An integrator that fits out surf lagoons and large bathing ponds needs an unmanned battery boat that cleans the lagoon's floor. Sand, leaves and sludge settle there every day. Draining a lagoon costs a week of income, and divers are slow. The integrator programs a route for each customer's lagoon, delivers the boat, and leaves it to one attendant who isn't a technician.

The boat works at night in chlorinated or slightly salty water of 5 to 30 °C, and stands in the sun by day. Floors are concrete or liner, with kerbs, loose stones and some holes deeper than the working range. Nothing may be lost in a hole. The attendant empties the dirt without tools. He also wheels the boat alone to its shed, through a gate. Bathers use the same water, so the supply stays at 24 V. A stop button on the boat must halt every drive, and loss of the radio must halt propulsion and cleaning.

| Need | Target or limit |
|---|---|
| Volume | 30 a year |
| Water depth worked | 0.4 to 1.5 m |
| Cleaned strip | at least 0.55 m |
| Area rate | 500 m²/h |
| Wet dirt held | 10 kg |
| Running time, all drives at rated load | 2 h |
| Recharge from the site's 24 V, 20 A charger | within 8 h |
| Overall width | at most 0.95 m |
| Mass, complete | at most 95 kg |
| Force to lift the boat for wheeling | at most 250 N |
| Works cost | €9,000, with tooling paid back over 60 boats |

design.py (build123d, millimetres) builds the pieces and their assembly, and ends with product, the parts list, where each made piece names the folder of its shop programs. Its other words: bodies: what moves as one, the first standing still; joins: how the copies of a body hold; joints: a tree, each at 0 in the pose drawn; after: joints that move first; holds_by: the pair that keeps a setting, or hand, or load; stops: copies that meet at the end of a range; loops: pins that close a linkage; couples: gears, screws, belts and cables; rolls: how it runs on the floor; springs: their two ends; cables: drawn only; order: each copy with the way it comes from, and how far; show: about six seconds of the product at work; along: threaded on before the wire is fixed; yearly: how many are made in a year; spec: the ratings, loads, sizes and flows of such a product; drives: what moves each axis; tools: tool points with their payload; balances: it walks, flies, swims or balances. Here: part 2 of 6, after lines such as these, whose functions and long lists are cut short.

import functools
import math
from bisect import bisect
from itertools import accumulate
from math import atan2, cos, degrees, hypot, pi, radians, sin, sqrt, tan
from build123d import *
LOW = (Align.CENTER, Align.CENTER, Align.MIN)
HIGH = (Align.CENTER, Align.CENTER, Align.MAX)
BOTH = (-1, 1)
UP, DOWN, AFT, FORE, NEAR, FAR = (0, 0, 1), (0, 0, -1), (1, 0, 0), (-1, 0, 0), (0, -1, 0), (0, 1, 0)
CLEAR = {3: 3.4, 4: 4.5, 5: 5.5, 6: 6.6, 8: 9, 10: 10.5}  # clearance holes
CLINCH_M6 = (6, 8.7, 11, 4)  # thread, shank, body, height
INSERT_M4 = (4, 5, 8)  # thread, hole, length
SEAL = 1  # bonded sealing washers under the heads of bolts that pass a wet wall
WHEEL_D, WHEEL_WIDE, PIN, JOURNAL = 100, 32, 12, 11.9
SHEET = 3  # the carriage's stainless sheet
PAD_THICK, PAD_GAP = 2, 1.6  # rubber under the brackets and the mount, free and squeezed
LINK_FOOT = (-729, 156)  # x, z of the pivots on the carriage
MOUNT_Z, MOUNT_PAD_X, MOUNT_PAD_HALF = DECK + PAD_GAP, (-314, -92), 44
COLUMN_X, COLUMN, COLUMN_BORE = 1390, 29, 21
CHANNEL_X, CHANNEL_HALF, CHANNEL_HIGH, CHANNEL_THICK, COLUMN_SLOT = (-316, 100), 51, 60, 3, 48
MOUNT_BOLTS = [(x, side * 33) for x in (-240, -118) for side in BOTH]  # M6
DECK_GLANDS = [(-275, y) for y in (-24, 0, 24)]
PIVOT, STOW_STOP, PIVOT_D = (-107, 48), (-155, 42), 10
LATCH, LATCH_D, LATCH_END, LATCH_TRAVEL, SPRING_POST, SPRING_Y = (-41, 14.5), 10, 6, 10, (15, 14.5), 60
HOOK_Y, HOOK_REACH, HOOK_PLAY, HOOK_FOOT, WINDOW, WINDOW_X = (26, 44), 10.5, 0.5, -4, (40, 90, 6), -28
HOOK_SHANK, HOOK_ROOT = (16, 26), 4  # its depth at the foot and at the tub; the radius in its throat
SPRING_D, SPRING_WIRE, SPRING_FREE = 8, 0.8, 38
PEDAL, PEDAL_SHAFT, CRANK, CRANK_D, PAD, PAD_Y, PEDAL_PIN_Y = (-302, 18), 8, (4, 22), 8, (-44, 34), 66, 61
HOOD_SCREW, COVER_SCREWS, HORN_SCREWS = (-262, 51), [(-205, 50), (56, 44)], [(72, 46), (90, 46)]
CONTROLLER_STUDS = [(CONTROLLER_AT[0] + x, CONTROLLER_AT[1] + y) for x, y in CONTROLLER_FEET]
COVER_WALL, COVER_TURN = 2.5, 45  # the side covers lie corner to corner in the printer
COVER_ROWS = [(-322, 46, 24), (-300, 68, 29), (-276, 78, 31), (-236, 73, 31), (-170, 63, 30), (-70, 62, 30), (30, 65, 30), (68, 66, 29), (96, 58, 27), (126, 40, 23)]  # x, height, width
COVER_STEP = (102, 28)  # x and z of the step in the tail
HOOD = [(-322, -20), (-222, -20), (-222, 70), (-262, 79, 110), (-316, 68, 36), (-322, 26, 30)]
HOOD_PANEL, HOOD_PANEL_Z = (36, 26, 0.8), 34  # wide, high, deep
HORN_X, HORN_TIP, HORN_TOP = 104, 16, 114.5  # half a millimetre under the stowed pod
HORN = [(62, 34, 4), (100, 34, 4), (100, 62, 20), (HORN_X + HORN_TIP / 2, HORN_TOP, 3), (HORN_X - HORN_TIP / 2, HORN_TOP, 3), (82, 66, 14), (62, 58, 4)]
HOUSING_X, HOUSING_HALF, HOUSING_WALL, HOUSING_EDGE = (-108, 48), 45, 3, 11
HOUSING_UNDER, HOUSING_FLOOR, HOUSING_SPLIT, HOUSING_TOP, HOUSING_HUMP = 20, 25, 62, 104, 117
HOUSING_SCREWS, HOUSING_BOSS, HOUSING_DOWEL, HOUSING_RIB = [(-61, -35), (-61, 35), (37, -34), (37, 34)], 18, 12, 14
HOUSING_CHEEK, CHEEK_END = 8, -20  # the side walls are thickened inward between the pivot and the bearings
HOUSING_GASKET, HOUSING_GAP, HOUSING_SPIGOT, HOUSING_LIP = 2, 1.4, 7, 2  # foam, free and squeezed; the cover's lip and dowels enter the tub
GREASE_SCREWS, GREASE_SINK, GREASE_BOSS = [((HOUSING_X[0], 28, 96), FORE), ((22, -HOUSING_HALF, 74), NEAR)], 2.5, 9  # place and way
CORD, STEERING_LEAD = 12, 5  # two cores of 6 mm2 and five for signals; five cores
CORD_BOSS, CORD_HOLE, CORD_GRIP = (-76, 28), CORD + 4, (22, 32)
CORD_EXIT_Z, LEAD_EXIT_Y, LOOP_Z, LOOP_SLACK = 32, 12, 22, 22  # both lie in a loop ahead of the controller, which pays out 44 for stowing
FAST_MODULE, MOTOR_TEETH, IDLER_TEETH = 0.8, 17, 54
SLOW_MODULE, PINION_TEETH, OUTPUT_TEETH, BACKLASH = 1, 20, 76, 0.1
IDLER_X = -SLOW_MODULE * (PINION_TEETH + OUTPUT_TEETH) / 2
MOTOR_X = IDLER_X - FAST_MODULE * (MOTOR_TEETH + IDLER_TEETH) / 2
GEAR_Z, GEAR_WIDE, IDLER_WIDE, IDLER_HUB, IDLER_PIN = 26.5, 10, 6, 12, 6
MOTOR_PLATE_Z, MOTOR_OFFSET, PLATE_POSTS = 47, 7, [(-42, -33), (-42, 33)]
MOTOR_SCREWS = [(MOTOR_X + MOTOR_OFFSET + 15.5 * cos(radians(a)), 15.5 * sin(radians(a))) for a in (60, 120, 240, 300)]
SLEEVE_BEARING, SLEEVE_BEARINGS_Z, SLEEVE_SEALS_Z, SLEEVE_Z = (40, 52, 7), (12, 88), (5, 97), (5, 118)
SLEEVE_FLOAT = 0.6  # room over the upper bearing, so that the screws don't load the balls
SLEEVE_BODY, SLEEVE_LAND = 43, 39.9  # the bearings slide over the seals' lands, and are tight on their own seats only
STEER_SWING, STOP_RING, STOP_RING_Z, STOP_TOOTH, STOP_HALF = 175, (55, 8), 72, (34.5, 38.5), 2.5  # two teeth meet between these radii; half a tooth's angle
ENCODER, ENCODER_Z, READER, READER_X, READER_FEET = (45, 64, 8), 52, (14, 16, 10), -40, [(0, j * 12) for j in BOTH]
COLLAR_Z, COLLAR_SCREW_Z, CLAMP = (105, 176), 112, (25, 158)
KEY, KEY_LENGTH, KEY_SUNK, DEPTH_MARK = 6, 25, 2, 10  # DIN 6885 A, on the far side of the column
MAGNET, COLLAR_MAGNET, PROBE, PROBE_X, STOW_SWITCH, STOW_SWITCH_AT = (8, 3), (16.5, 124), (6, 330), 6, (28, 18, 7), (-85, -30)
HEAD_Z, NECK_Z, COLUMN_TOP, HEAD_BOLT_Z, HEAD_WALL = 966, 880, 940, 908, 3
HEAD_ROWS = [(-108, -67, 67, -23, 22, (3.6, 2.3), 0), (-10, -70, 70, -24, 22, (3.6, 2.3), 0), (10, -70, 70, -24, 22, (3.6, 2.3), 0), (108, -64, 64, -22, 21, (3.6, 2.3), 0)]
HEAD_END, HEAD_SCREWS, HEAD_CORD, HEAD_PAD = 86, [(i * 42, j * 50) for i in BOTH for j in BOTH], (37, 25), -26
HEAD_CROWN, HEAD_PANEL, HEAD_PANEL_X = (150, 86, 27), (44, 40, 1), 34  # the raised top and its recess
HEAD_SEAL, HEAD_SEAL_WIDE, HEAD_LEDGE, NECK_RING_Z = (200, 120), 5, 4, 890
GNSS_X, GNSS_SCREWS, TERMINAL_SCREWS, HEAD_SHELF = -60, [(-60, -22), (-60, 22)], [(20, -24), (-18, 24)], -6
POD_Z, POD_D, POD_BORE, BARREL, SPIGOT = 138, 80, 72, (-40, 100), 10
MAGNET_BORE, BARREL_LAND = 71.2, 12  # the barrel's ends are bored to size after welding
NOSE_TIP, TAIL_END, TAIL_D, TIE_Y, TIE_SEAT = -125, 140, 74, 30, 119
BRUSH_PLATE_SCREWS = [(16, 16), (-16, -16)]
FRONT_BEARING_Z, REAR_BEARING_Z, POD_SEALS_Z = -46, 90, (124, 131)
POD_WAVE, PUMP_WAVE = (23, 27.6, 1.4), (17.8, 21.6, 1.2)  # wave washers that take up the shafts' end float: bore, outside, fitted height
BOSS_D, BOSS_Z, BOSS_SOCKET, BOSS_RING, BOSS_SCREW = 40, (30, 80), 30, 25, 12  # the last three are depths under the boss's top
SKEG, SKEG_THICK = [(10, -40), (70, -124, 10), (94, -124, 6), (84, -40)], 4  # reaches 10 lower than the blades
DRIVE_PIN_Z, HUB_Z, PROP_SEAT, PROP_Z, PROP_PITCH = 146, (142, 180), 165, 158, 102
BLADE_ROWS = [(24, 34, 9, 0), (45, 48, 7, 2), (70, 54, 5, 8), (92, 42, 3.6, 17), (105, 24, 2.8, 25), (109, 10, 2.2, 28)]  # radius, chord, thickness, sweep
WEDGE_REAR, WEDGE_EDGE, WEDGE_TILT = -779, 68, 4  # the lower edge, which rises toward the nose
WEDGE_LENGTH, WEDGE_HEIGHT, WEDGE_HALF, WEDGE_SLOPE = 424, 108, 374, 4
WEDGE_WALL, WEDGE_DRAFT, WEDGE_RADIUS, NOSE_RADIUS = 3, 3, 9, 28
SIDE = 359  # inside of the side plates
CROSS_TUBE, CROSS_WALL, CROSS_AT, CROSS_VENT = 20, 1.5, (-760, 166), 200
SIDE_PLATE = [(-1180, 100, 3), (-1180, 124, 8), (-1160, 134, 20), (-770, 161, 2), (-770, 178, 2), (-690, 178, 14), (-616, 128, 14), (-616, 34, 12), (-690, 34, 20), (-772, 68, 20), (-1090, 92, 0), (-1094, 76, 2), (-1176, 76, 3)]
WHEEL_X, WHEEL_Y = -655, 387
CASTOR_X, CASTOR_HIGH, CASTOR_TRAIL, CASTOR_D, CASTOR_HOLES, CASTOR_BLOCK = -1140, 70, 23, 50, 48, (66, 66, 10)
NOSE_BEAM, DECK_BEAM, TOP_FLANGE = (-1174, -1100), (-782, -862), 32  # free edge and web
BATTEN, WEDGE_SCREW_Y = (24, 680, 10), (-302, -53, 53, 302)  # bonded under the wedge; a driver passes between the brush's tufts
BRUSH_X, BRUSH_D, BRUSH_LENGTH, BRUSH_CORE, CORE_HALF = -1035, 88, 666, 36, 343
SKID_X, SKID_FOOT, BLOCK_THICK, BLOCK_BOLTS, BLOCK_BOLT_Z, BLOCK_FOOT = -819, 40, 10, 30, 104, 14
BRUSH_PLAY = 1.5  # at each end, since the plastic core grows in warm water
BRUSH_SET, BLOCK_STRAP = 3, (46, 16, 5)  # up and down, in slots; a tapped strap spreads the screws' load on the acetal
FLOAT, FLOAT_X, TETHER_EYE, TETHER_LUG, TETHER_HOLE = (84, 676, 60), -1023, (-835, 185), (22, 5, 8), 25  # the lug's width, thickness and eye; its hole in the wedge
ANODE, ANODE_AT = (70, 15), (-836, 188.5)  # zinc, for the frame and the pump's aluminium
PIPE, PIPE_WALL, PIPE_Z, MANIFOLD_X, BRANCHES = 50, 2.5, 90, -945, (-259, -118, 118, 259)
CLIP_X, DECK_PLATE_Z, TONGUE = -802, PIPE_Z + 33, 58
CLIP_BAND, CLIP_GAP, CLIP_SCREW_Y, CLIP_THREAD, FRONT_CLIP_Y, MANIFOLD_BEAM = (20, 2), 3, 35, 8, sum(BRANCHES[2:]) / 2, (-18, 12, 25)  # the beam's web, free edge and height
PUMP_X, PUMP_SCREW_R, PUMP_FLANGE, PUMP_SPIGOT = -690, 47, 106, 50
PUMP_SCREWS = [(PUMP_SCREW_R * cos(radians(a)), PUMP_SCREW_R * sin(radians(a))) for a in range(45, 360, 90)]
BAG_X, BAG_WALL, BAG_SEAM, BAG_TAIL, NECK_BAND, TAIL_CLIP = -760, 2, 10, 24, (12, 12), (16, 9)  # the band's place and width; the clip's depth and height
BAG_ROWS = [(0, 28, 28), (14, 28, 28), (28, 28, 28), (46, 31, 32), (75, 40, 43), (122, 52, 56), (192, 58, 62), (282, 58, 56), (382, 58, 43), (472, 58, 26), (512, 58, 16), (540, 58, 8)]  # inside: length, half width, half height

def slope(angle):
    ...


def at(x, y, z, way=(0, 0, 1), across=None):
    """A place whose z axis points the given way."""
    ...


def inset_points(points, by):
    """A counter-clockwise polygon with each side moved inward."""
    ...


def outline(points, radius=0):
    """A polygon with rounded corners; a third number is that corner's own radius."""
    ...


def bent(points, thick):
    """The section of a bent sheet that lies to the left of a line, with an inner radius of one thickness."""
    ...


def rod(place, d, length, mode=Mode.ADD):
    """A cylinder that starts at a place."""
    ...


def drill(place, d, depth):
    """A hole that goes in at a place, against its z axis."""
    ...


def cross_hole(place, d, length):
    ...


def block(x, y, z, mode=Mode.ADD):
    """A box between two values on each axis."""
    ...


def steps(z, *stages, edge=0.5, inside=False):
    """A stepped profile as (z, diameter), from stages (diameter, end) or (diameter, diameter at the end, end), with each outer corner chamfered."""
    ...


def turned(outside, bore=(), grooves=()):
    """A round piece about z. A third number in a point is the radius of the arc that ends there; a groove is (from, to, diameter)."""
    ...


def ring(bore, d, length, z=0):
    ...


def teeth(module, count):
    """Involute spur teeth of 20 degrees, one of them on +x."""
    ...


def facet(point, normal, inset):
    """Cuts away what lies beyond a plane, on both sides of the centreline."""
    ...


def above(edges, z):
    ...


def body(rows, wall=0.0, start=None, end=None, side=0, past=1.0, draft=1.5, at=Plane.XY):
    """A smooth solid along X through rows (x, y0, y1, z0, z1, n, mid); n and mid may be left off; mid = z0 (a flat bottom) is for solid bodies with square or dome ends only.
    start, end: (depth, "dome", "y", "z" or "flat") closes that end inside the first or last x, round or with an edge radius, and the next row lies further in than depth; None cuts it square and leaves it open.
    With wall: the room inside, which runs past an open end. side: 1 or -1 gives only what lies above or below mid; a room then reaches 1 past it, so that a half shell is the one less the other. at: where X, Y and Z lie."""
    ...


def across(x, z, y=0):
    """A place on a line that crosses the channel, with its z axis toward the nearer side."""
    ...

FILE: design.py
def bent_channel():
    (x0, x1), half, high = CHANNEL_X, CHANNEL_HALF, CHANNEL_HIGH
    with BuildPart() as channel:
        with BuildSketch(Plane.YZ.offset(x0)):
            add(bent([(-half, high), (-half, 0), (half, 0), (half, high)], CHANNEL_THICK))
        extrude(amount=x1 - x0)
        with BuildSketch(Plane.XZ):
            add(outline([(x0, 30), (x0 + 30, high), (x0, high)]))
            add(outline([(x1, high - 6), (x1, high), (x1 - 6, high)]))
            holes = (([PIVOT, STOW_STOP], PIVOT_D + 0.3), ([PEDAL], PEDAL_SHAFT + 0.3), ([HOOD_SCREW, *HORN_SCREWS], CLEAR[4]), (COVER_SCREWS, 6.4), ([SPRING_POST], CLEAR[5]))
            for spots, d in holes:
                with Locations(*spots):
                    Circle(d / 2)
        extrude(amount=half, both=True, mode=Mode.SUBTRACT)
        with BuildSketch():
            with Locations(*MOUNT_BOLTS):
                Circle(CLEAR[6] / 2)
            with Locations(DECK_GLANDS[1]):
                SlotCenterToCenter(DECK_GLANDS[2][1] - DECK_GLANDS[0][1], 24, rotation=90)
            with Locations(*CONTROLLER_STUDS):
                Circle(2)
            with Locations((x1, 0)):
                SlotCenterToCenter(2 * x1, COLUMN_SLOT)
            with Locations((WINDOW_X, 0)):
                RectangleRounded(WINDOW[0] - 4, WINDOW[1] - 18, 3)  # the window's core
        extrude(amount=CHANNEL_THICK, mode=Mode.SUBTRACT)
    return channel.part


LATCH_SLOT = (LATCH_D + LATCH_TRAVEL, LATCH_D + 0.3)


def make_mount_channel():
    """The latch's slots and the hooks' window lie near the bends, and are milled after bending."""
    with BuildPart() as channel:
        add(bent_channel())
        with BuildSketch(Plane.XZ):
            with Locations((LATCH[0] - LATCH_TRAVEL / 2, LATCH[1])):
                SlotOverall(*LATCH_SLOT)
        extrude(amount=CHANNEL_HALF, both=True, mode=Mode.SUBTRACT)
        with BuildSketch():
            with Locations((WINDOW_X, 0)):
                RectangleRounded(*WINDOW)
        extrude(amount=CHANNEL_THICK, mode=Mode.SUBTRACT)
    return channel.part


def make_mount_pad():
    """Seals the bolt holes in the deck."""
    with BuildPart() as pad:
        with BuildSketch():
            with Locations((sum(MOUNT_PAD_X) / 2, 0)):
                RectangleRounded(MOUNT_PAD_X[1] - MOUNT_PAD_X[0], 2 * MOUNT_PAD_HALF, 6)
            with Locations(*MOUNT_BOLTS):
                Circle(CLEAR[6] / 2, mode=Mode.SUBTRACT)
            with Locations(DECK_GLANDS[1]):
                SlotCenterToCenter(DECK_GLANDS[2][1] - DECK_GLANDS[0][1], 24, rotation=90, mode=Mode.SUBTRACT)
        extrude(amount=PAD_THICK)
    return pad.part


@functools.cache
def cover_body(wall):
    rows = [(x, 0.5, high, -wide, wide, 3.6, 0) for x, high, wide in COVER_ROWS]
    x, z = (c - wall for c in COVER_STEP)
    with BuildPart() as cover:
        add(body(rows, wall, start=(16, "dome"), end=(12, "dome"), side=1, draft=0, at=Plane.XZ))
        with BuildSketch(Plane.XZ):
            add(outline([(x, z, 5 + wall), (x + 60, z), (x + 60, z + 60), (x - 10, z + 60)]))
        extrude(amount=40, both=True, mode=Mode.SUBTRACT)
    return cover.part


@functools.cache
def side_cover():
    """The near cover, about the channel's wall: a ribbed shell with two screw bosses and a notch for the pedal."""
    with BuildPart() as inside:
        for x, z in COVER_SCREWS:
            rod(at(x, 0, z, NEAR), 13, 40)
        for x in (-190, -130, -70, 66):
            block((x - 1, x + 1), (-40, -15), (-5, 85))
        add(cover_body(COVER_WALL / 2), mode=Mode.INTERSECT)
    with BuildPart() as cover:
        add(cover_body(0))
        add(cover_body(COVER_WALL), mode=Mode.SUBTRACT)
        add(inside.part)
        for x, z in COVER_SCREWS:
            cross_hole(at(x, 0, z, NEAR), CLEAR[5], 20)
            rod(at(x, -7, z, NEAR), 9.6, 40, Mode.SUBTRACT)
        block((PEDAL[0] - 30, PEDAL[0] + 2), (-10, 1), (8, 70), Mode.SUBTRACT)
        rod(at(PEDAL[0], 0, PEDAL[1], NEAR), 19, 17, Mode.SUBTRACT)
    return cover.part


def make_near_cover():
    with BuildPart() as cover:
        add(side_cover(), rotation=(0, 0, COVER_TURN))
    return cover.part


def make_far_cover():
    with BuildPart() as cover:
        add(mirror(side_cover(), Plane.XZ, mode=Mode.PRIVATE), rotation=(0, 0, COVER_TURN))
    return cover.part


def hood_body(inset):
    with BuildPart() as hood:
        with BuildSketch(Plane.XZ):
            add(outline(inset_points([(x + 2 * inset * (x == HOOD[1][0]), *rest) for x, *rest in HOOD], inset)))
        extrude(amount=CHANNEL_HALF - CHANNEL_THICK - 0.2 - inset, both=True)
        fillet([e for e in hood.edges() if abs(e.center().Y) > 1 and e.center().Z > 0 and e.center().X < HOOD[1][0] - 1], 7 - inset)
    return hood.part


def make_module_hood():
    """Covers the glands and the power leads, between the channel's walls."""
    half, (wide, high, deep) = CHANNEL_HALF - CHANNEL_THICK - 0.2, HOOD_PANEL
    with BuildPart() as panel:
        with BuildSketch(Plane.YZ.offset(HOOD[0][0] - 1)):
            with Locations((0, HOOD_PANEL_Z + high / 2)):
                RectangleRounded(wide, high, 3)
        extrude(amount=30)
        add(hood_body(deep), mode=Mode.SUBTRACT)
    with BuildPart() as hood:
        add(hood_body(0))
        add(panel.part, mode=Mode.SUBTRACT)
        add(hood_body(COVER_WALL), mode=Mode.SUBTRACT)
        block((-400, 0), (-60, 60), (-30, CHANNEL_THICK + 0.3), Mode.SUBTRACT)
        block((CHANNEL_X[0] - 0.5, 0), (-60, 60), (0, PEDAL[1] + 8), Mode.SUBTRACT)
        for side in BOTH:
            rod(at(HOOD_SCREW[0], side * half, HOOD_SCREW[1], (0, -side, 0)), 10, 12)
            drill(across(*HOOD_SCREW, side * half), 3.3, 12)
    return hood.part


def make_horn():
    """The stowed pod lies across the tips of the two horns, which keep it from swinging down."""
    with BuildPart() as horn:
        with BuildSketch(Plane.XZ):
            add(outline(HORN))
        extrude(amount=6, both=True)
        fillet([e for e in horn.edges() if abs(e.center().Y) > 1], 2.5)
        for x, z in HORN_SCREWS:
            cross_hole(across(x, z), 3.3, 20)
    return horn.part


LEVER_Y = CHANNEL_HALF + 2.5


@functools.cache
def pedal():
    """The near pedal, about its shaft: hub, crank, arm and pad."""
    with BuildPart() as lever:
        with BuildSketch(Plane.XZ.offset(LEVER_Y)):
            Circle(9)
            for end, wide in ((CRANK, 16), ((0.92 * PAD[0], 0.92 * PAD[1]), 17.5)):
                SlotCenterPoint((end[0] / 2, end[1] / 2), end, wide)
        extrude(amount=6)
        rod(at(0, -CHANNEL_HALF - 0.3, 0, NEAR), 17, PEDAL_PIN_Y + 5 - CHANNEL_HALF)
        with BuildPart(mode=Mode.PRIVATE) as pad:
            with BuildSketch(Plane.XY.offset(PAD[1] - 6)):
                with Locations((PAD[0], -PAD_Y)):
                    RectangleRounded(40, 42, 13)
            extrude(amount=14)
            fillet(pad.edges().group_by(Axis.Z)[-1], 6)
        add(pad.part)
        cross_hole(across(0, 0), PEDAL_SHAFT + 0.3, 200)
        rod(at(CRANK[0], -CHANNEL_HALF - 0.4, CRANK[1], NEAR), CRANK_D - 0.2, 4)  # crank pin
        cross_hole(at(0, -PEDAL_PIN_Y - 1.5, 0), 3.3, 17)
    return lever.part


def make_near_pedal():
    return pedal()


def make_far_pedal():
    with BuildPart() as lever:
        add(mirror(pedal(), Plane.XZ, mode=Mode.PRIVATE))
    return lever.part


def cross_pin(d, half, clip_y=0, groove=0, clip=0):
    return dict(outside=steps(-half, (d, half)), grooves=[(z, z + clip + 0.05, groove) for z in (-clip_y - clip - 0.05, clip_y)] if groove else [])


PIVOT_CLIP_Y, LATCH_CLIP_Y = CHANNEL_HALF + 0.3, LEVER_Y
PIVOT_PIN = cross_pin(PIVOT_D, CHANNEL_HALF + 4.5, PIVOT_CLIP_Y, 8, 1)
LATCH_BAR = dict(outside=steps(-SPRING_Y - 5, (LATCH_END, -CHANNEL_HALF), (LATCH_D, CHANNEL_HALF), (LATCH_END, SPRING_Y + 5), edge=0.3),
                 grooves=cross_pin(LATCH_END, SPRING_Y + 5, LATCH_CLIP_Y, 5, 0.7)["grooves"] + [(side * SPRING_Y - 0.5, side * SPRING_Y + 0.5, LATCH_END - 1) for side in BOTH])  # for clips and springs
PEDAL_BAR = cross_pin(PEDAL_SHAFT, PEDAL_PIN_Y + 6)


def make_pivot_pin():
    return turned(**PIVOT_PIN)


def make_latch_bar():
    return turned(**LATCH_BAR)


def make_pedal_shaft():
    with BuildPart() as shaft:
        add(turned(**PEDAL_BAR))
        for side in BOTH:
            cross_hole(at(0, 0, side * (PEDAL_PIN_Y + 1.5), FAR), 3, 20)
    return shaft.part


CRANK_PIN = (PEDAL[0] + CRANK[0], PEDAL[1] + CRANK[1])
LATCH_LINK = hypot(LATCH[0] - CRANK_PIN[0], LATCH[1] - CRANK_PIN[1])


def make_latch_link():
    with BuildPart() as link:
        with BuildSketch():
            SlotCenterPoint((LATCH_LINK / 2, 0), (0, 0), 12)
            for x, pin in ((0, CRANK_D), (LATCH_LINK, LATCH_END)):
                with Locations((x, 0)):
                    Circle(8)
                    Circle((pin + 0.2) / 2, mode=Mode.SUBTRACT)
        extrude(amount=1, both=True)
    return link.part


SPRING_LENGTH = SPRING_POST[0] - 2.5 - LATCH[0] - LATCH_END / 2


def make_latch_spring():
    return ring(SPRING_D - 2 * SPRING_WIRE, SPRING_D, SPRING_LENGTH)


# ================================================================ steering
TUB_RIM, COVER_FOOT, SLEEVE_SEAT = HOUSING_SPLIT - HOUSING_GAP, HOUSING_SPLIT - HOUSING_SPIGOT, SLEEVE_BEARING[1] + 0.1  # the lower bearing is bonded in
COVER_SEAT = SLEEVE_BEARING[1] + 0.04  # the cover slides off the upper one


@functools.cache
def housing_body(inset):
    x0, x1 = HOUSING_X
    side_view = [(x0, 0), (x1, 0), (x1, HOUSING_TOP, 20), (-28, HOUSING_TOP, 14), (-42, HOUSING_HUMP, 14), (x0, HOUSING_HUMP, 13)]
    with BuildPart() as housing:
        with BuildSketch(Plane.XZ):
            add(outline(inset_points(side_view, inset)))
        extrude(amount=HOUSING_HALF - inset, both=True)
        fillet([e for e in housing.edges() if abs(e.center().Y) > 1 and e.center().Z > 10], HOUSING_EDGE - inset)
        split(bisect_by=Plane.XY.offset(HOUSING_FLOOR if inset else HOUSING_UNDER), keep=Keep.TOP)
    return housing.part


def housing_shell(keep):
    add(housing_body(0))
    add(housing_body(HOUSING_WALL), mode=Mode.SUBTRACT)
    split(bisect_by=Plane.XY.offset(HOUSING_SPLIT if keep == Keep.TOP else TUB_RIM), keep=keep)


def housing_cheeks(x, z):
    """Both side walls at their full thickness, between two values of x and of z."""
    for side in BOTH:
        block(x, (side * (HOUSING_HALF - HOUSING_CHEEK), side * HOUSING_HALF), z)


def make_steering_tub():
    """Its cheeks carry the thrust's moment from the front bosses to the pivot and the hooks."""
    (bore, seat, wide), low = SLEEVE_BEARING, SLEEVE_SEALS_Z[0]
    hook, under_bar = LATCH[0] + LATCH_D / 2 + 0.3, LATCH[1] - LATCH_D / 2 - HOOK_PLAY
    with BuildPart() as cheeks:
        housing_cheeks((HOUSING_X[0], HOUSING_SCREWS[0][0]), (HOUSING_FLOOR, TUB_RIM))
        for side in BOTH:  # over the hooks, up to the motor's plate and round the gear
            block((HOUSING_SCREWS[0][0], CHEEK_END), (side * HOOK_Y[0], side * HOUSING_HALF), (HOUSING_FLOOR, MOTOR_PLATE_Z - 1))
        drill(at(0, 0, TUB_RIM), tip(SLOW_MODULE, OUTPUT_TEETH) + 3, TUB_RIM)
        add(housing_body(HOUSING_WALL / 4), mode=Mode.INTERSECT)
    with BuildPart() as tub:
        housing_shell(Keep.BOTTOM)
        add(cheeks.part)
        rod(at(0, 0, low), seat + 8, HOUSING_UNDER - low)
        rod(across(*PIVOT, -HOUSING_HALF) * Rot(180, 0, 0), 15, 2 * HOUSING_HALF)
        for side in BOTH:
            rod(at(PIVOT[0], side * (CHANNEL_HALF - CHANNEL_THICK - 0.3), PIVOT[1], (0, -side, 0)), 24, 12)
            with BuildSketch(Plane.XZ.offset(-side * sum(HOOK_Y) / 2)):  # latch hook, with a ramp that pushes the bar aside
                add(outline([(hook - HOOK_REACH, HOUSING_UNDER + 1), (hook - HOOK_REACH, HOUSING_UNDER), (hook, HOUSING_UNDER, HOOK_ROOT), (hook, under_bar, HOOK_ROOT), (hook - HOOK_REACH, under_bar),
                             (hook - HOOK_REACH, under_bar - 1.5), (hook, HOOK_FOOT), (hook + HOOK_SHANK[0], HOOK_FOOT), (hook + HOOK_SHANK[1], HOUSING_UNDER), (hook + HOOK_SHANK[1], HOUSING_UNDER + 1)]))
            extrude(amount=(HOOK_Y[1] - HOOK_Y[0]) / 2, both=True)
            block((8, 32), (side * 34, side * 43.5), (CHANNEL_THICK, HOUSING_UNDER))  # foot
        for x, y in HOUSING_SCREWS:
            rod(at(x, y, HOUSING_FLOOR), HOUSING_BOSS, TUB_RIM - HOUSING_FLOOR)
            drill(at(x, y, TUB_RIM), HOUSING_DOWEL + 0.3, TUB_RIM - COVER_FOOT)
            drill(at(x, y, COVER_FOOT), CLEAR[4], 10)
            drill(at(x, y, COVER_FOOT - 5), 8.6, COVER_FOOT)
        for x, y in PLATE_POSTS:
            rod(at(x, y, HOUSING_FLOOR), 9, MOTOR_PLATE_Z - HOUSING_FLOOR)
            drill(at(x, y, MOTOR_PLATE_Z), 2.8, 12)
        add(turned(steps(low, (seat, low + 5), (seat - 4, SLEEVE_BEARINGS_Z[0]), (SLEEVE_SEAT, HOUSING_FLOOR), inside=True)), mode=Mode.SUBTRACT)
        drill(at(IDLER_X, 0, HOUSING_FLOOR), IDLER_PIN + 0.05, 3)
        drill(at(*STOW_SWITCH_AT, HOUSING_UNDER, DOWN), MAGNET[0] + 0.1, MAGNET[1])
        cross_hole(across(*PIVOT), PIVOT_D + 0.3, 200)
        for y, d in ((CORD_BOSS[1], CORD), (LEAD_EXIT_Y, STEERING_LEAD)):
            cross_hole(at(HOUSING_X[0], y, CORD_EXIT_Z, AFT), d + 2, 10)
            rod(at(HOUSING_X[0] + HOUSING_WALL, y, CORD_EXIT_Z, AFT), d + 4.4, 3, Mode.SUBTRACT)  # room for the grommet's lip
    return tub.part


def housing_ring(outer, inner):
    """A band along the housing's wall, between two insets."""
    with BuildSketch() as band:
        with Locations((sum(HOUSING_X) / 2, 0)):
            for inset, mode in ((outer, Mode.ADD), (inner, Mode.SUBTRACT)):
                RectangleRounded(HOUSING_X[1] - HOUSING_X[0] - 2 * inset, 2 * (HOUSING_HALF - inset), HOUSING_EDGE - inset, mode=mode)
    return band.sketch


def stop_flanks(r, half):
    """The two points of a steering stop's tooth at a radius, about +x."""
    return [(r * cos(radians(half)), side * r * sin(radians(half))) for side in BOTH]


def make_steering_cover():
    """Ribs lead the upper bearing's load into the walls and the bosses that are one with them; lip and dowels pass it on to the tub.
    The tooth on its aft wall is the steering's stop."""
    (bore, seat, wide), low, lip = SLEEVE_BEARING, SLEEVE_BEARINGS_Z[1] - 2, HOUSING_WALL + 0.2
    with BuildPart() as inside:
        rod(at(0, 0, low), seat + 8, 30)
        with BuildSketch(Plane.XY.offset(low)):
            for x, y in (*HOUSING_SCREWS, (0, -HOUSING_HALF), (0, HOUSING_HALF), (HOUSING_X[1], 0)):
                SlotCenterPoint((x / 2, y / 2), (x, y), HOUSING_RIB)
        extrude(amount=30)
        for x, y in HOUSING_SCREWS:
            rod(at(x, y, HOUSING_SPLIT), HOUSING_BOSS, 60)
        housing_cheeks((HOUSING_SCREWS[0][0], CHEEK_END), (HOUSING_SPLIT, HOUSING_HUMP))
        for point, way in GREASE_SCREWS:
            rod(at(*point, way) * Pos(0, 0, -GREASE_BOSS), 11, GREASE_BOSS)
        tips, roots = (stop_flanks(r, 180 - STEER_SWING - STOP_HALF) for r in (STOP_TOOTH[0], STOP_TOOTH[1] + 1))
        with BuildSketch(Plane.XY.offset(HOUSING_SPLIT + 5)):
            add(outline([tips[0], roots[0], (HOUSING_X[1], -12), (HOUSING_X[1], 12), roots[1], tips[1]]))
        extrude(amount=HOUSING_TOP - HOUSING_SPLIT)
        add(housing_body(HOUSING_WALL / 4), mode=Mode.INTERSECT)
    with BuildPart() as rim:
        for z0, z1, outer in ((COVER_FOOT, HOUSING_SPLIT, lip), (HOUSING_SPLIT, HOUSING_SPLIT + 5, 1)):
            with BuildSketch(Plane.XY.offset(z0)):
                add(housing_ring(outer, lip + HOUSING_LIP))
            extrude(amount=z1 - z0)
        block((HOUSING_X[0], HOUSING_SCREWS[0][0]), (-HOUSING_HALF, HOUSING_HALF), (COVER_FOOT, HOUSING_SPLIT + 5), Mode.SUBTRACT)
        for x, y in HOUSING_SCREWS:
            drill(at(x, y, HOUSING_SPLIT), HOUSING_BOSS + 6, HOUSING_SPIGOT)
    with BuildPart() as cover:
        housing_shell(Keep.TOP)
        add([inside.part, rim.part])
        rod(at(*CORD_BOSS, HOUSING_HUMP - HOUSING_WALL), CORD_GRIP[0] + 1, HOUSING_WALL)
        drill(at(*CORD_BOSS, HOUSING_HUMP), CORD_HOLE, HOUSING_WALL)
        drill(at(*CORD_BOSS, HOUSING_HUMP - HOUSING_WALL), CORD_HOLE + 3, 4)
        add(turned(steps(low, (COVER_SEAT, SLEEVE_BEARINGS_Z[1] + wide + SLEEVE_FLOAT), (seat - 4, SLEEVE_SEALS_Z[1]), (seat, HOUSING_TOP + 0.5), inside=True)), mode=Mode.SUBTRACT)
        for x, y in HOUSING_SCREWS:
            add(Pos(x, y, 0) * turned([(COVER_FOOT, HOUSING_DOWEL - 1), (COVER_FOOT + 0.5, HOUSING_DOWEL), (TUB_RIM, HOUSING_DOWEL), (HOUSING_SPLIT, HOUSING_DOWEL + 2 * HOUSING_GAP)]))
            drill(at(x, y, COVER_FOOT, DOWN), 3.3, 20)
        for point, way in GREASE_SCREWS:
            drill(at(*point, way), 6.2, GREASE_SINK)
            drill(at(*point, way), 2.3, GREASE_BOSS)
    return cover.part


def make_housing_gasket():
    with BuildPart() as gasket:
        with BuildSketch():
            add(housing_ring(0, HOUSING_WALL))
        extrude(amount=-HOUSING_GASKET)
    return gasket.part


def make_motor_plate():
    with BuildPart() as plate:
        with BuildSketch():
            add(outline([(-91, -21), (-50, -21), (-50, -39), (-34, -39), (-34, 39), (-50, 39), (-50, 21), (-91, 21)], 3))
            for spots, d in (([(MOTOR_X, 0)], 12.3), ([(IDLER_X, 0)], IDLER_PIN), (MOTOR_SCREWS, CLEAR[3]), (PLATE_POSTS, 3.9), ([(READER_X + x, y) for x, y in READER_FEET], 3)):
                with Locations(*spots):
                    Circle(d / 2, mode=Mode.SUBTRACT)
        extrude(amount=3)
    return plate.part


def tip(module, count):
    return module * (count + 2)


IDLER_Z = GEAR_Z + GEAR_WIDE + 1
PINION_Z, PINION_HUB, SET_SCREW_Z = (GEAR_Z + 3, IDLER_Z + IDLER_WIDE), 11.4, GEAR_Z + 6.5
SLEEVE_TIGHT, SLEEVE_TOP_SEAT, STOP_SCREW_Z = SLEEVE_BEARING[0] + 0.01, SLEEVE_BEARINGS_Z[1] + SLEEVE_BEARING[2], STOP_RING_Z + STOP_RING[1] / 2
OUTPUT_GEAR = dict(outside=steps(SLEEVE_Z[0], (SLEEVE_LAND, SLEEVE_BEARINGS_Z[0] - 1), (SLEEVE_LAND, SLEEVE_TIGHT, SLEEVE_BEARINGS_Z[0]), (SLEEVE_TIGHT, SLEEVE_BEARINGS_Z[0] + SLEEVE_BEARING[2]),
                                 (SLEEVE_BODY, GEAR_Z), (tip(SLOW_MODULE, OUTPUT_TEETH), GEAR_Z + GEAR_WIDE), (ENCODER[0] + 3, ENCODER_Z), (ENCODER[0] - 0.04, ENCODER_Z + ENCODER[2]),
                                 (SLEEVE_BODY, SLEEVE_BEARINGS_Z[1]), (SLEEVE_TIGHT, SLEEVE_TOP_SEAT), (SLEEVE_TIGHT, SLEEVE_LAND, SLEEVE_TOP_SEAT + 1), (SLEEVE_LAND, SLEEVE_Z[1]), edge=0.3),
                   bore=steps(SLEEVE_Z[0], (COLUMN + 0.15, SLEEVE_Z[1]), inside=True))
IDLER_PINION = dict(outside=steps(GEAR_Z - 1.2, (tip(SLOW_MODULE, PINION_TEETH), IDLER_Z), (IDLER_HUB + 0.04, MOTOR_PLATE_Z - 0.3), edge=0.3), bore=steps(GEAR_Z - 1.2, (IDLER_PIN + 0.05, MOTOR_PLATE_Z - 0.3), edge=0, inside=True))
IDLER_WHEEL = dict(outside=steps(IDLER_Z, (tip(FAST_MODULE, IDLER_TEETH), IDLER_Z + IDLER_WIDE), edge=0.3), bore=steps(IDLER_Z, (IDLER_HUB, IDLER_Z + IDLER_WIDE), edge=0.3, inside=True))
MOTOR_PINION = dict(outside=steps(PINION_Z[0], (PINION_HUB, IDLER_Z - 0.5), (tip(FAST_MODULE, MOTOR_TEETH), PINION_Z[1]), edge=0.3), bore=steps(PINION_Z[0], (6, PINION_Z[1]), edge=0, inside=True))


def spur_gear(blank, module, count, z0, z1):
    with BuildPart() as gear:
        add(turned(**blank))
        gaps = Face(Wire.make_circle(tip(module, count) / 2 + 1), [teeth(module, count)])
        extrude(Pos(0, 0, z0) * gaps, amount=z1 - z0, dir=UP, mode=Mode.SUBTRACT)
    return gear.part


def make_output_gear():
    """The sleeve through which the column slides."""
    with BuildPart() as sleeve:
        add(spur_gear(OUTPUT_GEAR, SLOW_MODULE, OUTPUT_TEETH, GEAR_Z, GEAR_Z + GEAR_WIDE))
        for z in (STOP_SCREW_Z, COLLAR_SCREW_Z):
            cross_hole(across(0, z), 4, 50)
    return sleeve.part


def make_stop_ring():
    """Screwed to the sleeve, with its tooth forward. It meets the cover's tooth before the encoder's reading jumps, and before the cord can wrap."""
    (d, thick), (tips, roots) = STOP_RING, (stop_flanks(-r, STOP_HALF) for r in (STOP_TOOTH[1], STOP_TOOTH[0] - 0.5))
    with BuildPart() as stop:
        with BuildSketch():
            Circle(d / 2 + 1)
            Rectangle(2 * d, d, mode=Mode.INTERSECT)  # flats under the screws' heads
            add(outline([tips[0], roots[0], (2 - d / 2, 9), (2 - d / 2, -9), roots[1], tips[1]]))
            Circle(SLEEVE_BODY / 2 + 0.15, mode=Mode.SUBTRACT)
        extrude(amount=thick)
        cross_hole(across(0, thick / 2), 4.2, 2 * d)
    return stop.part


def make_idler_pinion():
    return spur_gear(IDLER_PINION, SLOW_MODULE, PINION_TEETH, GEAR_Z - 1.2, IDLER_Z)


def make_idler_wheel():
    return spur_gear(IDLER_WHEEL, FAST_MODULE, IDLER_TEETH, IDLER_Z, IDLER_Z + IDLER_WIDE)


def make_motor_pinion():
    with BuildPart() as pinion:
        add(spur_gear(MOTOR_PINION, FAST_MODULE, MOTOR_TEETH, IDLER_Z - 0.5, PINION_Z[1]))
        rod(at(0, 0, SET_SCREW_Z, FORE), 3, 10, Mode.SUBTRACT)
    return pinion.part


KEY_Y = COLUMN / 2 - KEY_SUNK

def make_depth_collar():
    """Screwed to the sleeve; its key turns the column, and its slit top, drawn as tightened, clamps it at the depth that is set."""
    (z0, z1), (x, z) = COLLAR_Z, CLAMP
    with BuildPart() as collar:
        add(turned(steps(z0, (52, z0 + 16), (52, 42, z0 + 24), (42, z1 - 4), (42, 37, z1), edge=1)))
        with BuildSketch(Plane.XZ):
            with Locations((x - 6, z)):
                SlotCenterToCenter(12, 18)
        extrude(amount=12, both=True)
        with BuildSketch(Plane.XY.offset(SLEEVE_Z[1])):
            with Locations((0, COLUMN / 2)):
                RectangleRounded(3 * KEY, 3 * KEY + 2, 4)
        extrude(amount=KEY_LENGTH + 5)
        block((-KEY / 2 - 0.1, KEY / 2 + 0.1), (0, KEY_Y + KEY + 0.2), (SLEEVE_Z[1], SLEEVE_Z[1] + KEY_LENGTH), Mode.SUBTRACT)
        add(turned(steps(z0, (40.4, SLEEVE_Z[1]), (COLUMN + 0.6, z - 22), (COLUMN + 0.04, z1), inside=True)), mode=Mode.SUBTRACT)
        block((0, 40), (-1, 1), (z - 22, z1), Mode.SUBTRACT)
        block((0, 40), (-30, 1), (z - 23, z - 21), Mode.SUBTRACT)
        cross_hole(across(x, z), CLEAR[6], 60)
        rod(across(x, z, -12), 14, 20, Mode.SUBTRACT)
        with BuildSketch(Plane.XZ.offset(-8)):
            with Locations((x, z)):
                RegularPolygon(5.15, 6, major_radius=False)
        extrude(amount=-20, mode=Mode.SUBTRACT)
        cross_hole(across(0, COLLAR_SCREW_Z), CLEAR[4], 60)
        for side in BOTH:
            rod(across(0, COLLAR_SCREW_Z, side * 25), 9, 5, Mode.SUBTRACT)
        rod(at(COLLAR_MAGNET[0], 0, COLLAR_MAGNET[1], AFT), MAGNET[0] + 0.1, 12, Mode.SUBTRACT)
    return collar.part


# ================================================================ column and head
COLUMN_FOOT = POD_Z + BOSS_Z[1]  # the top of the pod's boss
COLUMN_TUBE = dict(outside=steps(-BOSS_SOCKET, (COLUMN, COLUMN_TOP - COLUMN_FOOT), edge=0.8),
                   bore=steps(-BOSS_SOCKET, (COLUMN_BORE, COLUMN_TOP - COLUMN_FOOT), edge=0, inside=True), grooves=[(-BOSS_RING - 1.1, -BOSS_RING + 1.1, COLUMN - 2.4)])
# Down, the head meets the collar. Up, the keyway's end meets the key where the stowed pod lies on the middle of both horns.
DEPTH = (MOUNT_Z + COLLAR_Z[1] - NECK_Z, MOUNT_Z + sum(PIVOT) - HORN_X - POD_Z)
KEY_FOOT = MOUNT_Z + SLEEVE_Z[1] - COLUMN_FOOT
KEYWAY, KEYWAY_WIDE = (KEY_FOOT - DEPTH[1], KEY_FOOT + KEY_LENGTH - DEPTH[0] + 2), KEY + 0.1
COLUMN_DIMPLE, MARK, MARK_Z = (6.1, 2.5), (4, 0.5), MOUNT_Z + COLLAR_Z[1] - DEPTH_MARK - COLUMN_FOOT


def make_column():
    """Keyway, head bolt and the set screw's dimple lie in one plane, which clocks pod and head to the steering.
    While the mark is hidden in the collar, the blades clear the hull all round; once it shows, the depth switch has cut the motor."""
    with BuildPart() as column:
        add(turned(**COLUMN_TUBE))
        with BuildSketch(Plane.XZ.offset(-KEY_Y)):
            with Locations((0, sum(KEYWAY) / 2)):
                SlotOverall(KEYWAY[1] - KEYWAY[0], KEYWAY_WIDE, rotation=90)
        extrude(amount=-KEY, mode=Mode.SUBTRACT)
        cross_hole(across(0, HEAD_BOLT_Z - COLUMN_FOOT), 5.1, 40)
        drill(across(0, -BOSS_SCREW, COLUMN / 2), *COLUMN_DIMPLE)
        drill(across(0, MARK_Z, -COLUMN / 2), *MARK)
        with Locations(across(0, MARK_Z, MARK[1] - COLUMN / 2) * Rot(180, 0, 0)):
            Cone(MARK[0] / 2, 0, MARK[0] / 2 / slope(59), align=LOW, mode=Mode.SUBTRACT)
    return column.part


@functools.cache
def head_body(wall, side):
    return body(HEAD_ROWS, wall, start=(HEAD_END, "dome"), end=(HEAD_END, "dome"), side=side, draft=0)


def head_ledge(z):
    """The ledge for the gasket, inside the seam."""
    with BuildSketch(Plane.XY.offset(z)) as ledge:
        Rectangle(2 * HEAD_SEAL[0], 2 * HEAD_SEAL[1])
        SlotOverall(*(size - 2 * HEAD_SEAL_WIDE for size in HEAD_SEAL), mode=Mode.SUBTRACT)
    return ledge.sketch


def make_head_base():
    """About the seam of the head. The gasket lies in a recess, so that the rims close hard round it; an O-ring seals the neck."""
    neck, top, bolt, ring_z = NECK_Z - HEAD_Z, COLUMN_TOP - HEAD_Z, HEAD_BOLT_Z - HEAD_Z, NECK_RING_Z - HEAD_Z
    with BuildPart() as stem:
        add(turned([(neck, 35), (neck + 2, 37), (top, 46), (-10, 52)]))
        with BuildSketch(Plane.XZ):
            add(outline([(10, neck + 6), (20, neck + 10), (44, -24), (44, -10), (10, -10)]))
        extrude(amount=7, both=True)
        rod(at(*HEAD_CORD, HEAD_PAD), CORD_HOLE + 9, 16)
    with BuildPart() as inside:
        extrude(head_ledge(-HEAD_LEDGE - HOUSING_GAP), amount=2 * HEAD_LEDGE)
        for x, y in HEAD_SCREWS:
            rod(at(x, y, -30), 12, 30)
        for x, y in (*GNSS_SCREWS, *TERMINAL_SCREWS):
            rod(at(x, y, -30), 8, 30 + HEAD_SHELF)
        add(head_body(HEAD_WALL / 2, -1), mode=Mode.INTERSECT)
        split(bisect_by=Plane.XY, keep=Keep.BOTTOM)
    with BuildPart() as base:
        add(head_body(0, -1))
        add(stem.part)
        add(head_body(HEAD_WALL, -1), mode=Mode.SUBTRACT)
        add(inside.part)
        with BuildSketch():
            SlotOverall(*(size + 0.6 for size in HEAD_SEAL))
        extrude(amount=-HOUSING_GAP, mode=Mode.SUBTRACT)
        add(turned(steps(neck, (COLUMN + 0.4, top), (COLUMN_BORE + 2, HEAD_SHELF), inside=True)), mode=Mode.SUBTRACT)
        rod(at(0, 0, ring_z - 1.4), COLUMN + 3.1, 2.8, Mode.SUBTRACT)
        drill(at(*HEAD_CORD, -8), CORD_HOLE, 30)
        drill(at(*HEAD_CORD, -8), CORD_HOLE + 4, -8 - HEAD_PAD - HOUSING_WALL)
        cross_hole(across(0, bolt), 5.3, 60)
        for side in BOTH:
            rod(across(0, bolt, side * (18.5 - SEAL)), 12, 10, Mode.SUBTRACT)
        for x, y in HEAD_SCREWS:
            drill(at(x, y, 0), 3.9, 10)
            drill(at(x, y, -HEAD_LEDGE), 7.6, 30)
        for x, y in (*GNSS_SCREWS, *TERMINAL_SCREWS):
            drill(at(x, y, HEAD_SHELF), 2.3, 8.5)
    return base.part


def head_crown(inset):
    long, wide, high = HEAD_CROWN
    with BuildPart() as crown:
        with BuildSketch(Plane.XY.offset(10)):
            SlotOverall(long - 2 * inset, wide - 2 * inset)
        extrude(amount=high - 10 - inset)
        fillet(crown.edges().group_by(Axis.Z)[-1], 5 - inset)
    return crown.part


def make_head_cap():
    with BuildPart() as inside:
        extrude(head_ledge(0), amount=HEAD_LEDGE)
        for x, y in HEAD_SCREWS:
            rod(at(x, y, 0), 12, 30)
        add(head_body(HEAD_WALL / 2, 1), mode=Mode.INTERSECT)
    with BuildPart() as cap:
        add([head_body(0, 1), head_crown(0)])
        add([head_body(HEAD_WALL, 1), head_crown(HEAD_WALL)], mode=Mode.SUBTRACT)
        add(inside.part)
        with BuildSketch(Plane.XY.offset(HEAD_CROWN[2])):
            with Locations((HEAD_PANEL_X, 0)):
                RectangleRounded(*HEAD_PANEL[:2], 8)
        extrude(amount=-HEAD_PANEL[2], mode=Mode.SUBTRACT)
        for x, y in HEAD_SCREWS:
            drill(at(x, y, 0, DOWN), 2.8, 11)
    return cap.part


def make_head_gasket():
    """Its ears seal the screw holes."""
    with BuildPart() as gasket:
        with BuildSketch():
            SlotOverall(*HEAD_SEAL)
            SlotOverall(*(size - 2 * HEAD_SEAL_WIDE for size in HEAD_SEAL), mode=Mode.SUBTRACT)
            with Locations(*HEAD_SCREWS):
                Circle(6)
                Circle(2, mode=Mode.SUBTRACT)
        extrude(amount=-HOUSING_GASKET)
    return gasket.part


# ================================================================ pod: z runs aft, x up
def o_groove(z, bore):
    """For a 2 mm cord in a bore."""
    return z - 1.4, z + 1.4, bore - 3.2


POD_RINGS_Z = (BARREL[0] + 4, BARREL[1] - 4)
NOSE_FACE, FRONT_SEAT = BARREL[0] + SPIGOT, 26.02  # bearing 6000 slides in, on retaining compound
NOSE_CONE = dict(outside=[(NOSE_TIP, 0), (NOSE_TIP + 7, 28, 18), (BARREL[0] - 12, POD_D, 97), (BARREL[0], POD_D), (BARREL[0], POD_BORE - 0.08), (NOSE_FACE - 1, POD_BORE - 0.08), (NOSE_FACE, POD_BORE - 2)],
                 bore=[(FRONT_BEARING_Z - 3, 0), (FRONT_BEARING_Z - 3, 20), (FRONT_BEARING_Z, 20), (FRONT_BEARING_Z, FRONT_SEAT), (NOSE_FACE - 0.5, FRONT_SEAT), (NOSE_FACE, 27)], grooves=[o_groove(POD_RINGS_Z[0], POD_BORE)])
POD_BARREL = dict(outside=steps(BARREL[0], (POD_D, BARREL[1])), bore=steps(BARREL[0], (POD_BORE, BARREL[0] + BARREL_LAND), (MAGNET_BORE, BARREL[1] - BARREL_LAND), (POD_BORE, BARREL[1]), edge=1, inside=True))
POD_BOSS = dict(outside=steps(BOSS_Z[0], (BOSS_D - 0.3, BOSS_Z[1]), edge=1), bore=steps(BOSS_Z[0], (34, 26, BOSS_Z[0] + 4), (26, BOSS_Z[1] - BOSS_SOCKET), (COLUMN + 0.1, BOSS_Z[1]), inside=True))
TAIL_HOUSING = dict(outside=steps(BARREL[1] - SPIGOT, (POD_BORE - 0.08, BARREL[1]), (POD_D, BARREL[1] + 20), (POD_D, TAIL_D, TAIL_END), edge=0.8),
                    bore=steps(BARREL[1] - SPIGOT, (28, REAR_BEARING_Z + 8 + POD_WAVE[2]), (18.5, POD_SEALS_Z[0]), (22, TAIL_END), inside=True), grooves=[o_groove(POD_RINGS_Z[1], POD_BORE)])


def make_nose_cone():
    with BuildPart() as nose:
        add(turned(**NOSE_CONE))
        for side in BOTH:
            drill(at(0, side * TIE_Y, NOSE_FACE), 5, 14)
            drill(at(0, side * TIE_Y, NOSE_FACE), 4.2, 17)
        for x, y in BRUSH_PLATE_SCREWS:
            drill(at(x, y, NOSE_FACE), 3, 7)
            drill(at(x, y, NOSE_FACE), 2.5, 9)
    return nose.part


def make_pod_barrel():
    with BuildPart() as barrel:
        add(turned(**POD_BARREL))
        rod(at(0, 0, 0, AFT), BOSS_D, POD_D, Mode.SUBTRACT)
    return barrel.part


def make_pod_boss():
    with BuildPart() as boss:
        add(turned(**POD_BOSS))
        drill(across(0, BOSS_Z[1] - BOSS_SCREW, BOSS_D / 2), 6, 10)
    return boss.part


def make_skeg():
    with BuildPart() as skeg:
        with BuildSketch():
            add(outline(SKEG))
        extrude(amount=SKEG_THICK / 2, both=True)
    return skeg.part


def make_tail_housing():
    with BuildPart() as tail:
        add(turned(**TAIL_HOUSING))
        for side in BOTH:
            drill(at(0, side * TIE_Y, TAIL_END), CLEAR[5], 60)
            drill(at(0, side * TIE_Y, TAIL_END), 10.5, TAIL_END - TIE_SEAT + 1)
    return tail.part


def make_propeller():
    """Two blades, 9 x 4 inches; a slot in the hub takes the drive pin."""
    with BuildPart() as blade:
        for r, chord, thick, sweep in BLADE_ROWS:
            twist = atan2(PROP_PITCH, 2 * pi * r)
            with BuildSketch(Plane((r, -sweep, PROP_Z + sweep * sin(twist)), x_dir=(0, cos(twist), -sin(twist)), z_dir=AFT)):
                Ellipse(chord / 2, thick / 2)
        loft()
    with BuildPart() as propeller:
        add(turned([(HUB_Z[0], TAIL_D - 1), (PROP_Z + 2, TAIL_D - 4), (HUB_Z[1], 38, 34)]))
        with PolarLocations(0, 2):
            add(blade.part)
        add(turned(steps(HUB_Z[0], (12.3, PROP_SEAT), (26, HUB_Z[1]), inside=True)), mode=Mode.SUBTRACT)
        block((-15, 15), (-2.15, 2.15), (HUB_Z[0], DRIVE_PIN_Z + 2), Mode.SUBTRACT)
    return propeller.part


# ================================================================ carriage
WEDGE = Location((WEDGE_REAR, 0, WEDGE_EDGE), (0, WEDGE_TILT, 0))


def wedge_z(x, inward=0):
    """The height of the wedge's top."""
    rear = (WEDGE * Pos(0, 0, WEDGE_HEIGHT)).position
    return rear.Z + (x - rear.X) * slope(WEDGE_SLOPE) - inward / cos(radians(WEDGE_SLOPE))


def on_wedge(x):
    return Location((x, 0, wedge_z(x)), (0, -WEDGE_SLOPE, 0))


UNDER_WEDGE = WEDGE_WALL + BATTEN[2] + SHEET  # from the wedge's top to the underside of the beams' flanges
BATTENS = [on_wedge(x) * Pos(0, 0, -WEDGE_WALL - BATTEN[2]) for x in (NOSE_BEAM[1] + 18, DECK_BEAM[1] - 20)]
WEDGE_HOLE = WEDGE.inverse() * on_wedge(TETHER_EYE[0])


def wedge_screws(batten):
    return [BATTENS[batten] * at(0, y, -SHEET, DOWN) for y in WEDGE_SCREW_Y]


@functools.cache
def wedge_body(inset, past=0):
    """The wedge as a solid, about the rear end of its lower edge; with an inset it is the room inside."""
    fall = slope(WEDGE_SLOPE + WEDGE_TILT)
    with BuildPart() as wedge:
        with Locations((past, 0, -past)):
            Box(2 * WEDGE_LENGTH, 3 * WEDGE_HALF, 2 * WEDGE_HEIGHT, align=(Align.MAX, Align.CENTER, Align.MIN))
        facet((0, 0, WEDGE_HEIGHT), (-fall, 0, 1), inset)
        facet((-WEDGE_LENGTH, 0, 0), (-1, 0, slope(WEDGE_DRAFT)), inset)
        facet((0, WEDGE_HALF, 0), (0, 1, slope(WEDGE_DRAFT)), inset)
        fillet(min(above(wedge.edges().filter_by(Axis.Y), 0), key=lambda e: e.center().X), NOSE_RADIUS - inset)
        fillet([e for e in above(wedge.edges(), 0) if abs(e.center().Y) > 1 and e.center().X < -1], WEDGE_RADIUS - inset)
    return wedge.part


def make_wedge():
    with BuildPart() as wedge:
        add(wedge_body(0))
        add(wedge_body(WEDGE_WALL, 1), mode=Mode.SUBTRACT)
        cross_hole(WEDGE_HOLE, TETHER_HOLE, 4 * WEDGE_WALL)
    return wedge.part


def make_nose_float():
    with BuildPart() as foam:
        Box(*FLOAT, align=HIGH)
    return foam.part


def make_tether_lug():
    """Stands on the deck beam and through the wedge; about its eye."""
    (wide, thick, eye), foot = TETHER_LUG, BASE_Z - TETHER_EYE[1]
    with BuildPart() as lug:
        with BuildSketch():
            Circle(wide / 2)
            Rectangle(wide, -foot, align=(Align.CENTER, Align.MAX))
            Circle(eye / 2, mode=Mode.SUBTRACT)
        extrude(amount=thick / 2, both=True)
    return lug.part


def make_wedge_batten():
    with BuildPart() as batten:
        with BuildSketch():
            RectangleRounded(*BATTEN[:2], 4)
            with Locations(*[(0, y) for y in WEDGE_SCREW_Y]):
                Circle(INSERT_M4[1] / 2, mode=Mode.SUBTRACT)
        extrude(amount=BATTEN[2])
    return batten.part


@functools.cache
def bag_body(grow, past=0):
    """A filled bag along x from its neck; grown by the cloth's thickness it is the outside."""
    with BuildPart() as bag:
        for x, wide, high in BAG_ROWS:
            with BuildSketch(Plane.YZ.offset(x + grow * (x == BAG_ROWS[-1][0]))):
                RectangleRounded(2 * (wide + grow), 2 * (high + grow), min(wide, high) - min(max(0.3, x / 60), 3) + grow)
        loft()
        if past:
            extrude(bag.faces().sort_by(Axis.X)[0], amount=past)
        fillet(bag.faces().sort_by(Axis.X)[-1].edges(), 4 + grow)
    return bag.part


def bag_plan():
    """A bag with its two side seams and its flat tail. Toward the neck the seams are folded down, to lie under its band"""
    end, edge = BAG_ROWS[-1][0] + BAG_TAIL, [(x, wide + BAG_WALL + BAG_SEAM) for x, wide, _ in BAG_ROWS[4:7]]
    half = [(BAG_ROWS[1][0], BAG_ROWS[1][1] - BAG_SEAM), (*edge[0], 60), (*edge[1], 150), (*edge[2], 300), (end, edge[2][1], 4)]
    return outline(half + [(x, -y, *r) for x, y, *r in half[::-1]])


def bag_pattern():
    """The flat panel: half the girth at each length along the cloth, with the seams, a hem at the neck and the tail."""
    along, edge = 0, []
    for (x0, wide0, high0), (x, wide, high) in zip(BAG_ROWS[:1] + BAG_ROWS, BAG_ROWS):
        along += hypot(x - x0, high - high0)
        edge.append((round(along), round(pi * (min(wide, high) + BAG_WALL / 2) / 2 + abs(wide - high) + BAG_SEAM)))
    half = [(-2 * BAG_SEAM, edge[0][1]), *edge[2:], (edge[-1][0] + BAG_ROWS[-1][2] + BAG_TAIL, edge[-1][1])]
    return outline(half + [(x, -y) for x, y in half[::-1]])


def make_bag_panel():
    """Two are sewn together down both sides; the tail stays open, and a clip shuts it."""
    with BuildPart() as panel:
        extrude(bag_plan(), amount=BAG_WALL, dir=UP)
        fillet(panel.edges().group_by(Axis.Z)[-1], BAG_WALL - 0.5)
        add(split(bag_body(BAG_WALL), Plane.XY, mode=Mode.PRIVATE))
        add(bag_body(0, 1), mode=Mode.SUBTRACT)
    return panel.part


BLOCK_SCREWS = [(x + side * BLOCK_BOLTS / 2, BLOCK_BOLT_Z) for x in (BRUSH_X, SKID_X) for side in BOTH]


def make_side_plate():
    """In the plane of the wheels, about the axle; its slots set the brush's height."""
    with BuildPart() as plate:
        with BuildSketch():
            with Locations((-WHEEL_X, -WHEEL_D / 2)):
                add(outline(SIDE_PLATE))
            for spots, d in (([(WHEEL_X, WHEEL_D / 2)], CLEAR[10]), ([LINK_FOOT], PIN + 0.3), (BLOCK_SCREWS[2:], CLEAR[6])):
                with Locations(*[(x - WHEEL_X, z - WHEEL_D / 2) for x, z in spots]):
                    Circle(d / 2, mode=Mode.SUBTRACT)
            with Locations(*[(x - WHEEL_X, z - WHEEL_D / 2) for x, z in BLOCK_SCREWS[:2]]):
                SlotCenterToCenter(2 * BRUSH_SET, CLEAR[6], rotation=90, mode=Mode.SUBTRACT)
        extrude(amount=SHEET / 2, both=True)
    return plate.part


def make_cross_tube():
    with BuildPart() as tube:
        with BuildSketch(Plane.XZ):
            RectangleRounded(CROSS_TUBE, CROSS_TUBE, 2 * CROSS_WALL)
            RectangleRounded(CROSS_TUBE - 2 * CROSS_WALL, CROSS_TUBE - 2 * CROSS_WALL, CROSS_WALL, mode=Mode.SUBTRACT)
        extrude(amount=SIDE, both=True)
        for side in BOTH:
            drill(at(0, side * CROSS_VENT, -CROSS_TUBE / 2, DOWN), 6, 4)  # lets the air out
    return tube.part


def make_link_lug():
    """With the side plate it is the fork of a link; about the pin."""
    back, top = CROSS_AT[0] + CROSS_TUBE / 2 - LINK_FOOT[0], CROSS_AT[1] + CROSS_TUBE / 2 - LINK_FOOT[1]
    with BuildPart() as lug:
        with BuildSketch():
            add(outline([(back, -14, 2), (14, -14, 12), (14, top - 2, 12), (back, top - 2)]))
            Circle(CLEAR[10] / 2, mode=Mode.SUBTRACT)
        extrude(amount=SHEET / 2, both=True)
    return lug.part


NOSE_BEAM_Z = CASTOR_HIGH + CASTOR_BLOCK[2]
CASTOR_SCREWS = [(i * CASTOR_HOLES / 2, j * CASTOR_HOLES / 2) for i in BOTH for j in BOTH]


def make_nose_beam():
    """A Z whose foot carries the castor and whose top carries the wedge; about the castor's axis."""
    (edge, web), end = NOSE_BEAM, NOSE_BEAM[1] + TOP_FLANGE
    line = [(edge, NOSE_BEAM_Z), (web, NOSE_BEAM_Z), (web, wedge_z(web, UNDER_WEDGE)), (end, wedge_z(end, UNDER_WEDGE))]
    with BuildPart() as beam:
        with BuildSketch(Plane.XZ):
            add(bent([(x - CASTOR_X, z - NOSE_BEAM_Z) for x, z in line], SHEET))
        extrude(amount=SIDE, both=True)
        for x, y in CASTOR_SCREWS:
            drill(at(x, y, SHEET), CLINCH_M6[1], SHEET)
        for place in wedge_screws(0):
            cross_hole(Pos(-CASTOR_X, 0, -NOSE_BEAM_Z) * place, CLEAR[4], 10)
    return beam.part


def make_deck_beam():
    """A Z that carries the pipes, the wedge and, on its tongue, the pump; about the pump's axis."""
    (edge, web), end = DECK_BEAM, DECK_BEAM[1] - TOP_FLANGE
    line = [(end, wedge_z(end, UNDER_WEDGE)), (web, wedge_z(web, UNDER_WEDGE)), (web, DECK_PLATE_Z), (edge, DECK_PLATE_Z)]
    with BuildPart() as beam:
        with BuildSketch(Plane.XZ):
            add(bent([(x - PUMP_X, z - DECK_PLATE_Z) for x, z in line], SHEET))
        extrude(amount=SIDE, both=True)
        with BuildSketch():
            Circle(TONGUE)
            Rectangle(PUMP_X - edge, 2 * TONGUE, align=(Align.MAX, Align.CENTER))
        extrude(amount=SHEET)
        fillet([e for e in beam.edges().filter_by(Axis.Z) if abs(abs(e.center().Y) - TONGUE) < 0.1 and e.center().X < -1], 10)
        for spots, d in (([(0, 0)], PUMP_SPIGOT + 0.5), (PUMP_SCREWS, CLEAR[5]), ([(CLIP_X - PUMP_X, y) for y in BRANCHES], CLEAR[CLIP_THREAD]),
                         ([(ANODE_AT[0] - PUMP_X, ANODE_AT[1])], CLINCH_M6[1])):
            for x, y in spots:
                drill(at(x, y, SHEET), d, SHEET)
        for place in wedge_screws(1):
            cross_hole(Pos(-PUMP_X, 0, -DECK_PLATE_Z) * place, CLEAR[4], 10)
    return beam.part


def make_manifold_beam():
    """An angle that carries the manifold's two clamps: with the four behind them they take the moment of the full bags; about the manifold's axis."""
    web, edge, high = MANIFOLD_BEAM
    with BuildPart() as beam:
        with BuildSketch(Plane.XZ):
            add(bent([(web, high), (web, 0), (edge, 0)], SHEET))
        extrude(amount=SIDE, both=True)
        for side in BOTH:
            drill(at(0, side * FRONT_CLIP_Y, SHEET), CLEAR[CLIP_THREAD], SHEET)
    return beam.part


def make_castor_block():
    with BuildPart() as spacer:
        with BuildSketch():
            RectangleRounded(*CASTOR_BLOCK[:2], 6)
            with Locations(*CASTOR_SCREWS):
                Circle(7 / 2, mode=Mode.SUBTRACT)
        extrude(amount=CASTOR_BLOCK[2])
    return spacer.part


def side_block(centre_z):
    """White acetal, inside a side plate; about its round foot."""
    top, half = BLOCK_BOLT_Z - centre_z, BLOCK_BOLTS / 2 + 10
    with BuildPart() as piece:
        with BuildSketch():
            add(outline([(-BLOCK_FOOT, 0), (BLOCK_FOOT, 0), (BLOCK_FOOT, top - 26, 10), (half, top - 13, 6), (half, top + 13, 6), (-half, top + 13, 6), (-half, top - 13, 6), (-BLOCK_FOOT, top - 26, 10)]))
            Circle(BLOCK_FOOT)
        extrude(amount=BLOCK_THICK / 2, both=True)
    return piece.part


BRUSH_Z, SKID_Z = BRUSH_D / 2, SKID_FOOT + BLOCK_FOOT


def block_holes(centre_z):
    return [(side * BLOCK_BOLTS / 2, BLOCK_BOLT_Z - centre_z) for side in BOTH]


def make_brush_block():
    with BuildPart() as piece:
        add(side_block(BRUSH_Z))
        cross_hole(at(0, 0, 0), PIN, 2 * BLOCK_THICK)
        for x, y in block_holes(BRUSH_Z):
            cross_hole(at(x, y, 0), CLEAR[6], 2 * BLOCK_THICK)
    return piece.part


def make_block_strap():
    """The nut of a block's two screws, which go in from outside."""
    with BuildPart() as strap:
        with BuildSketch():
            RectangleRounded(*BLOCK_STRAP[:2], 4)
            with GridLocations(BLOCK_BOLTS, 0, 2, 1):
                Circle(3, mode=Mode.SUBTRACT)
        extrude(amount=BLOCK_STRAP[2])
    return strap.part


def make_skid():
    """Keeps the wedge's edge off a kerb when the carriage is launched."""
    with BuildPart() as piece:
        add(side_block(SKID_Z))
        for x, y in block_holes(SKID_Z):
            cross_hole(at(x, y, 0), CLEAR[6], 2 * BLOCK_THICK)
    return piece.part


STUB_COLLAR = SIDE - BLOCK_THICK - BRUSH_PLAY - CORE_HALF
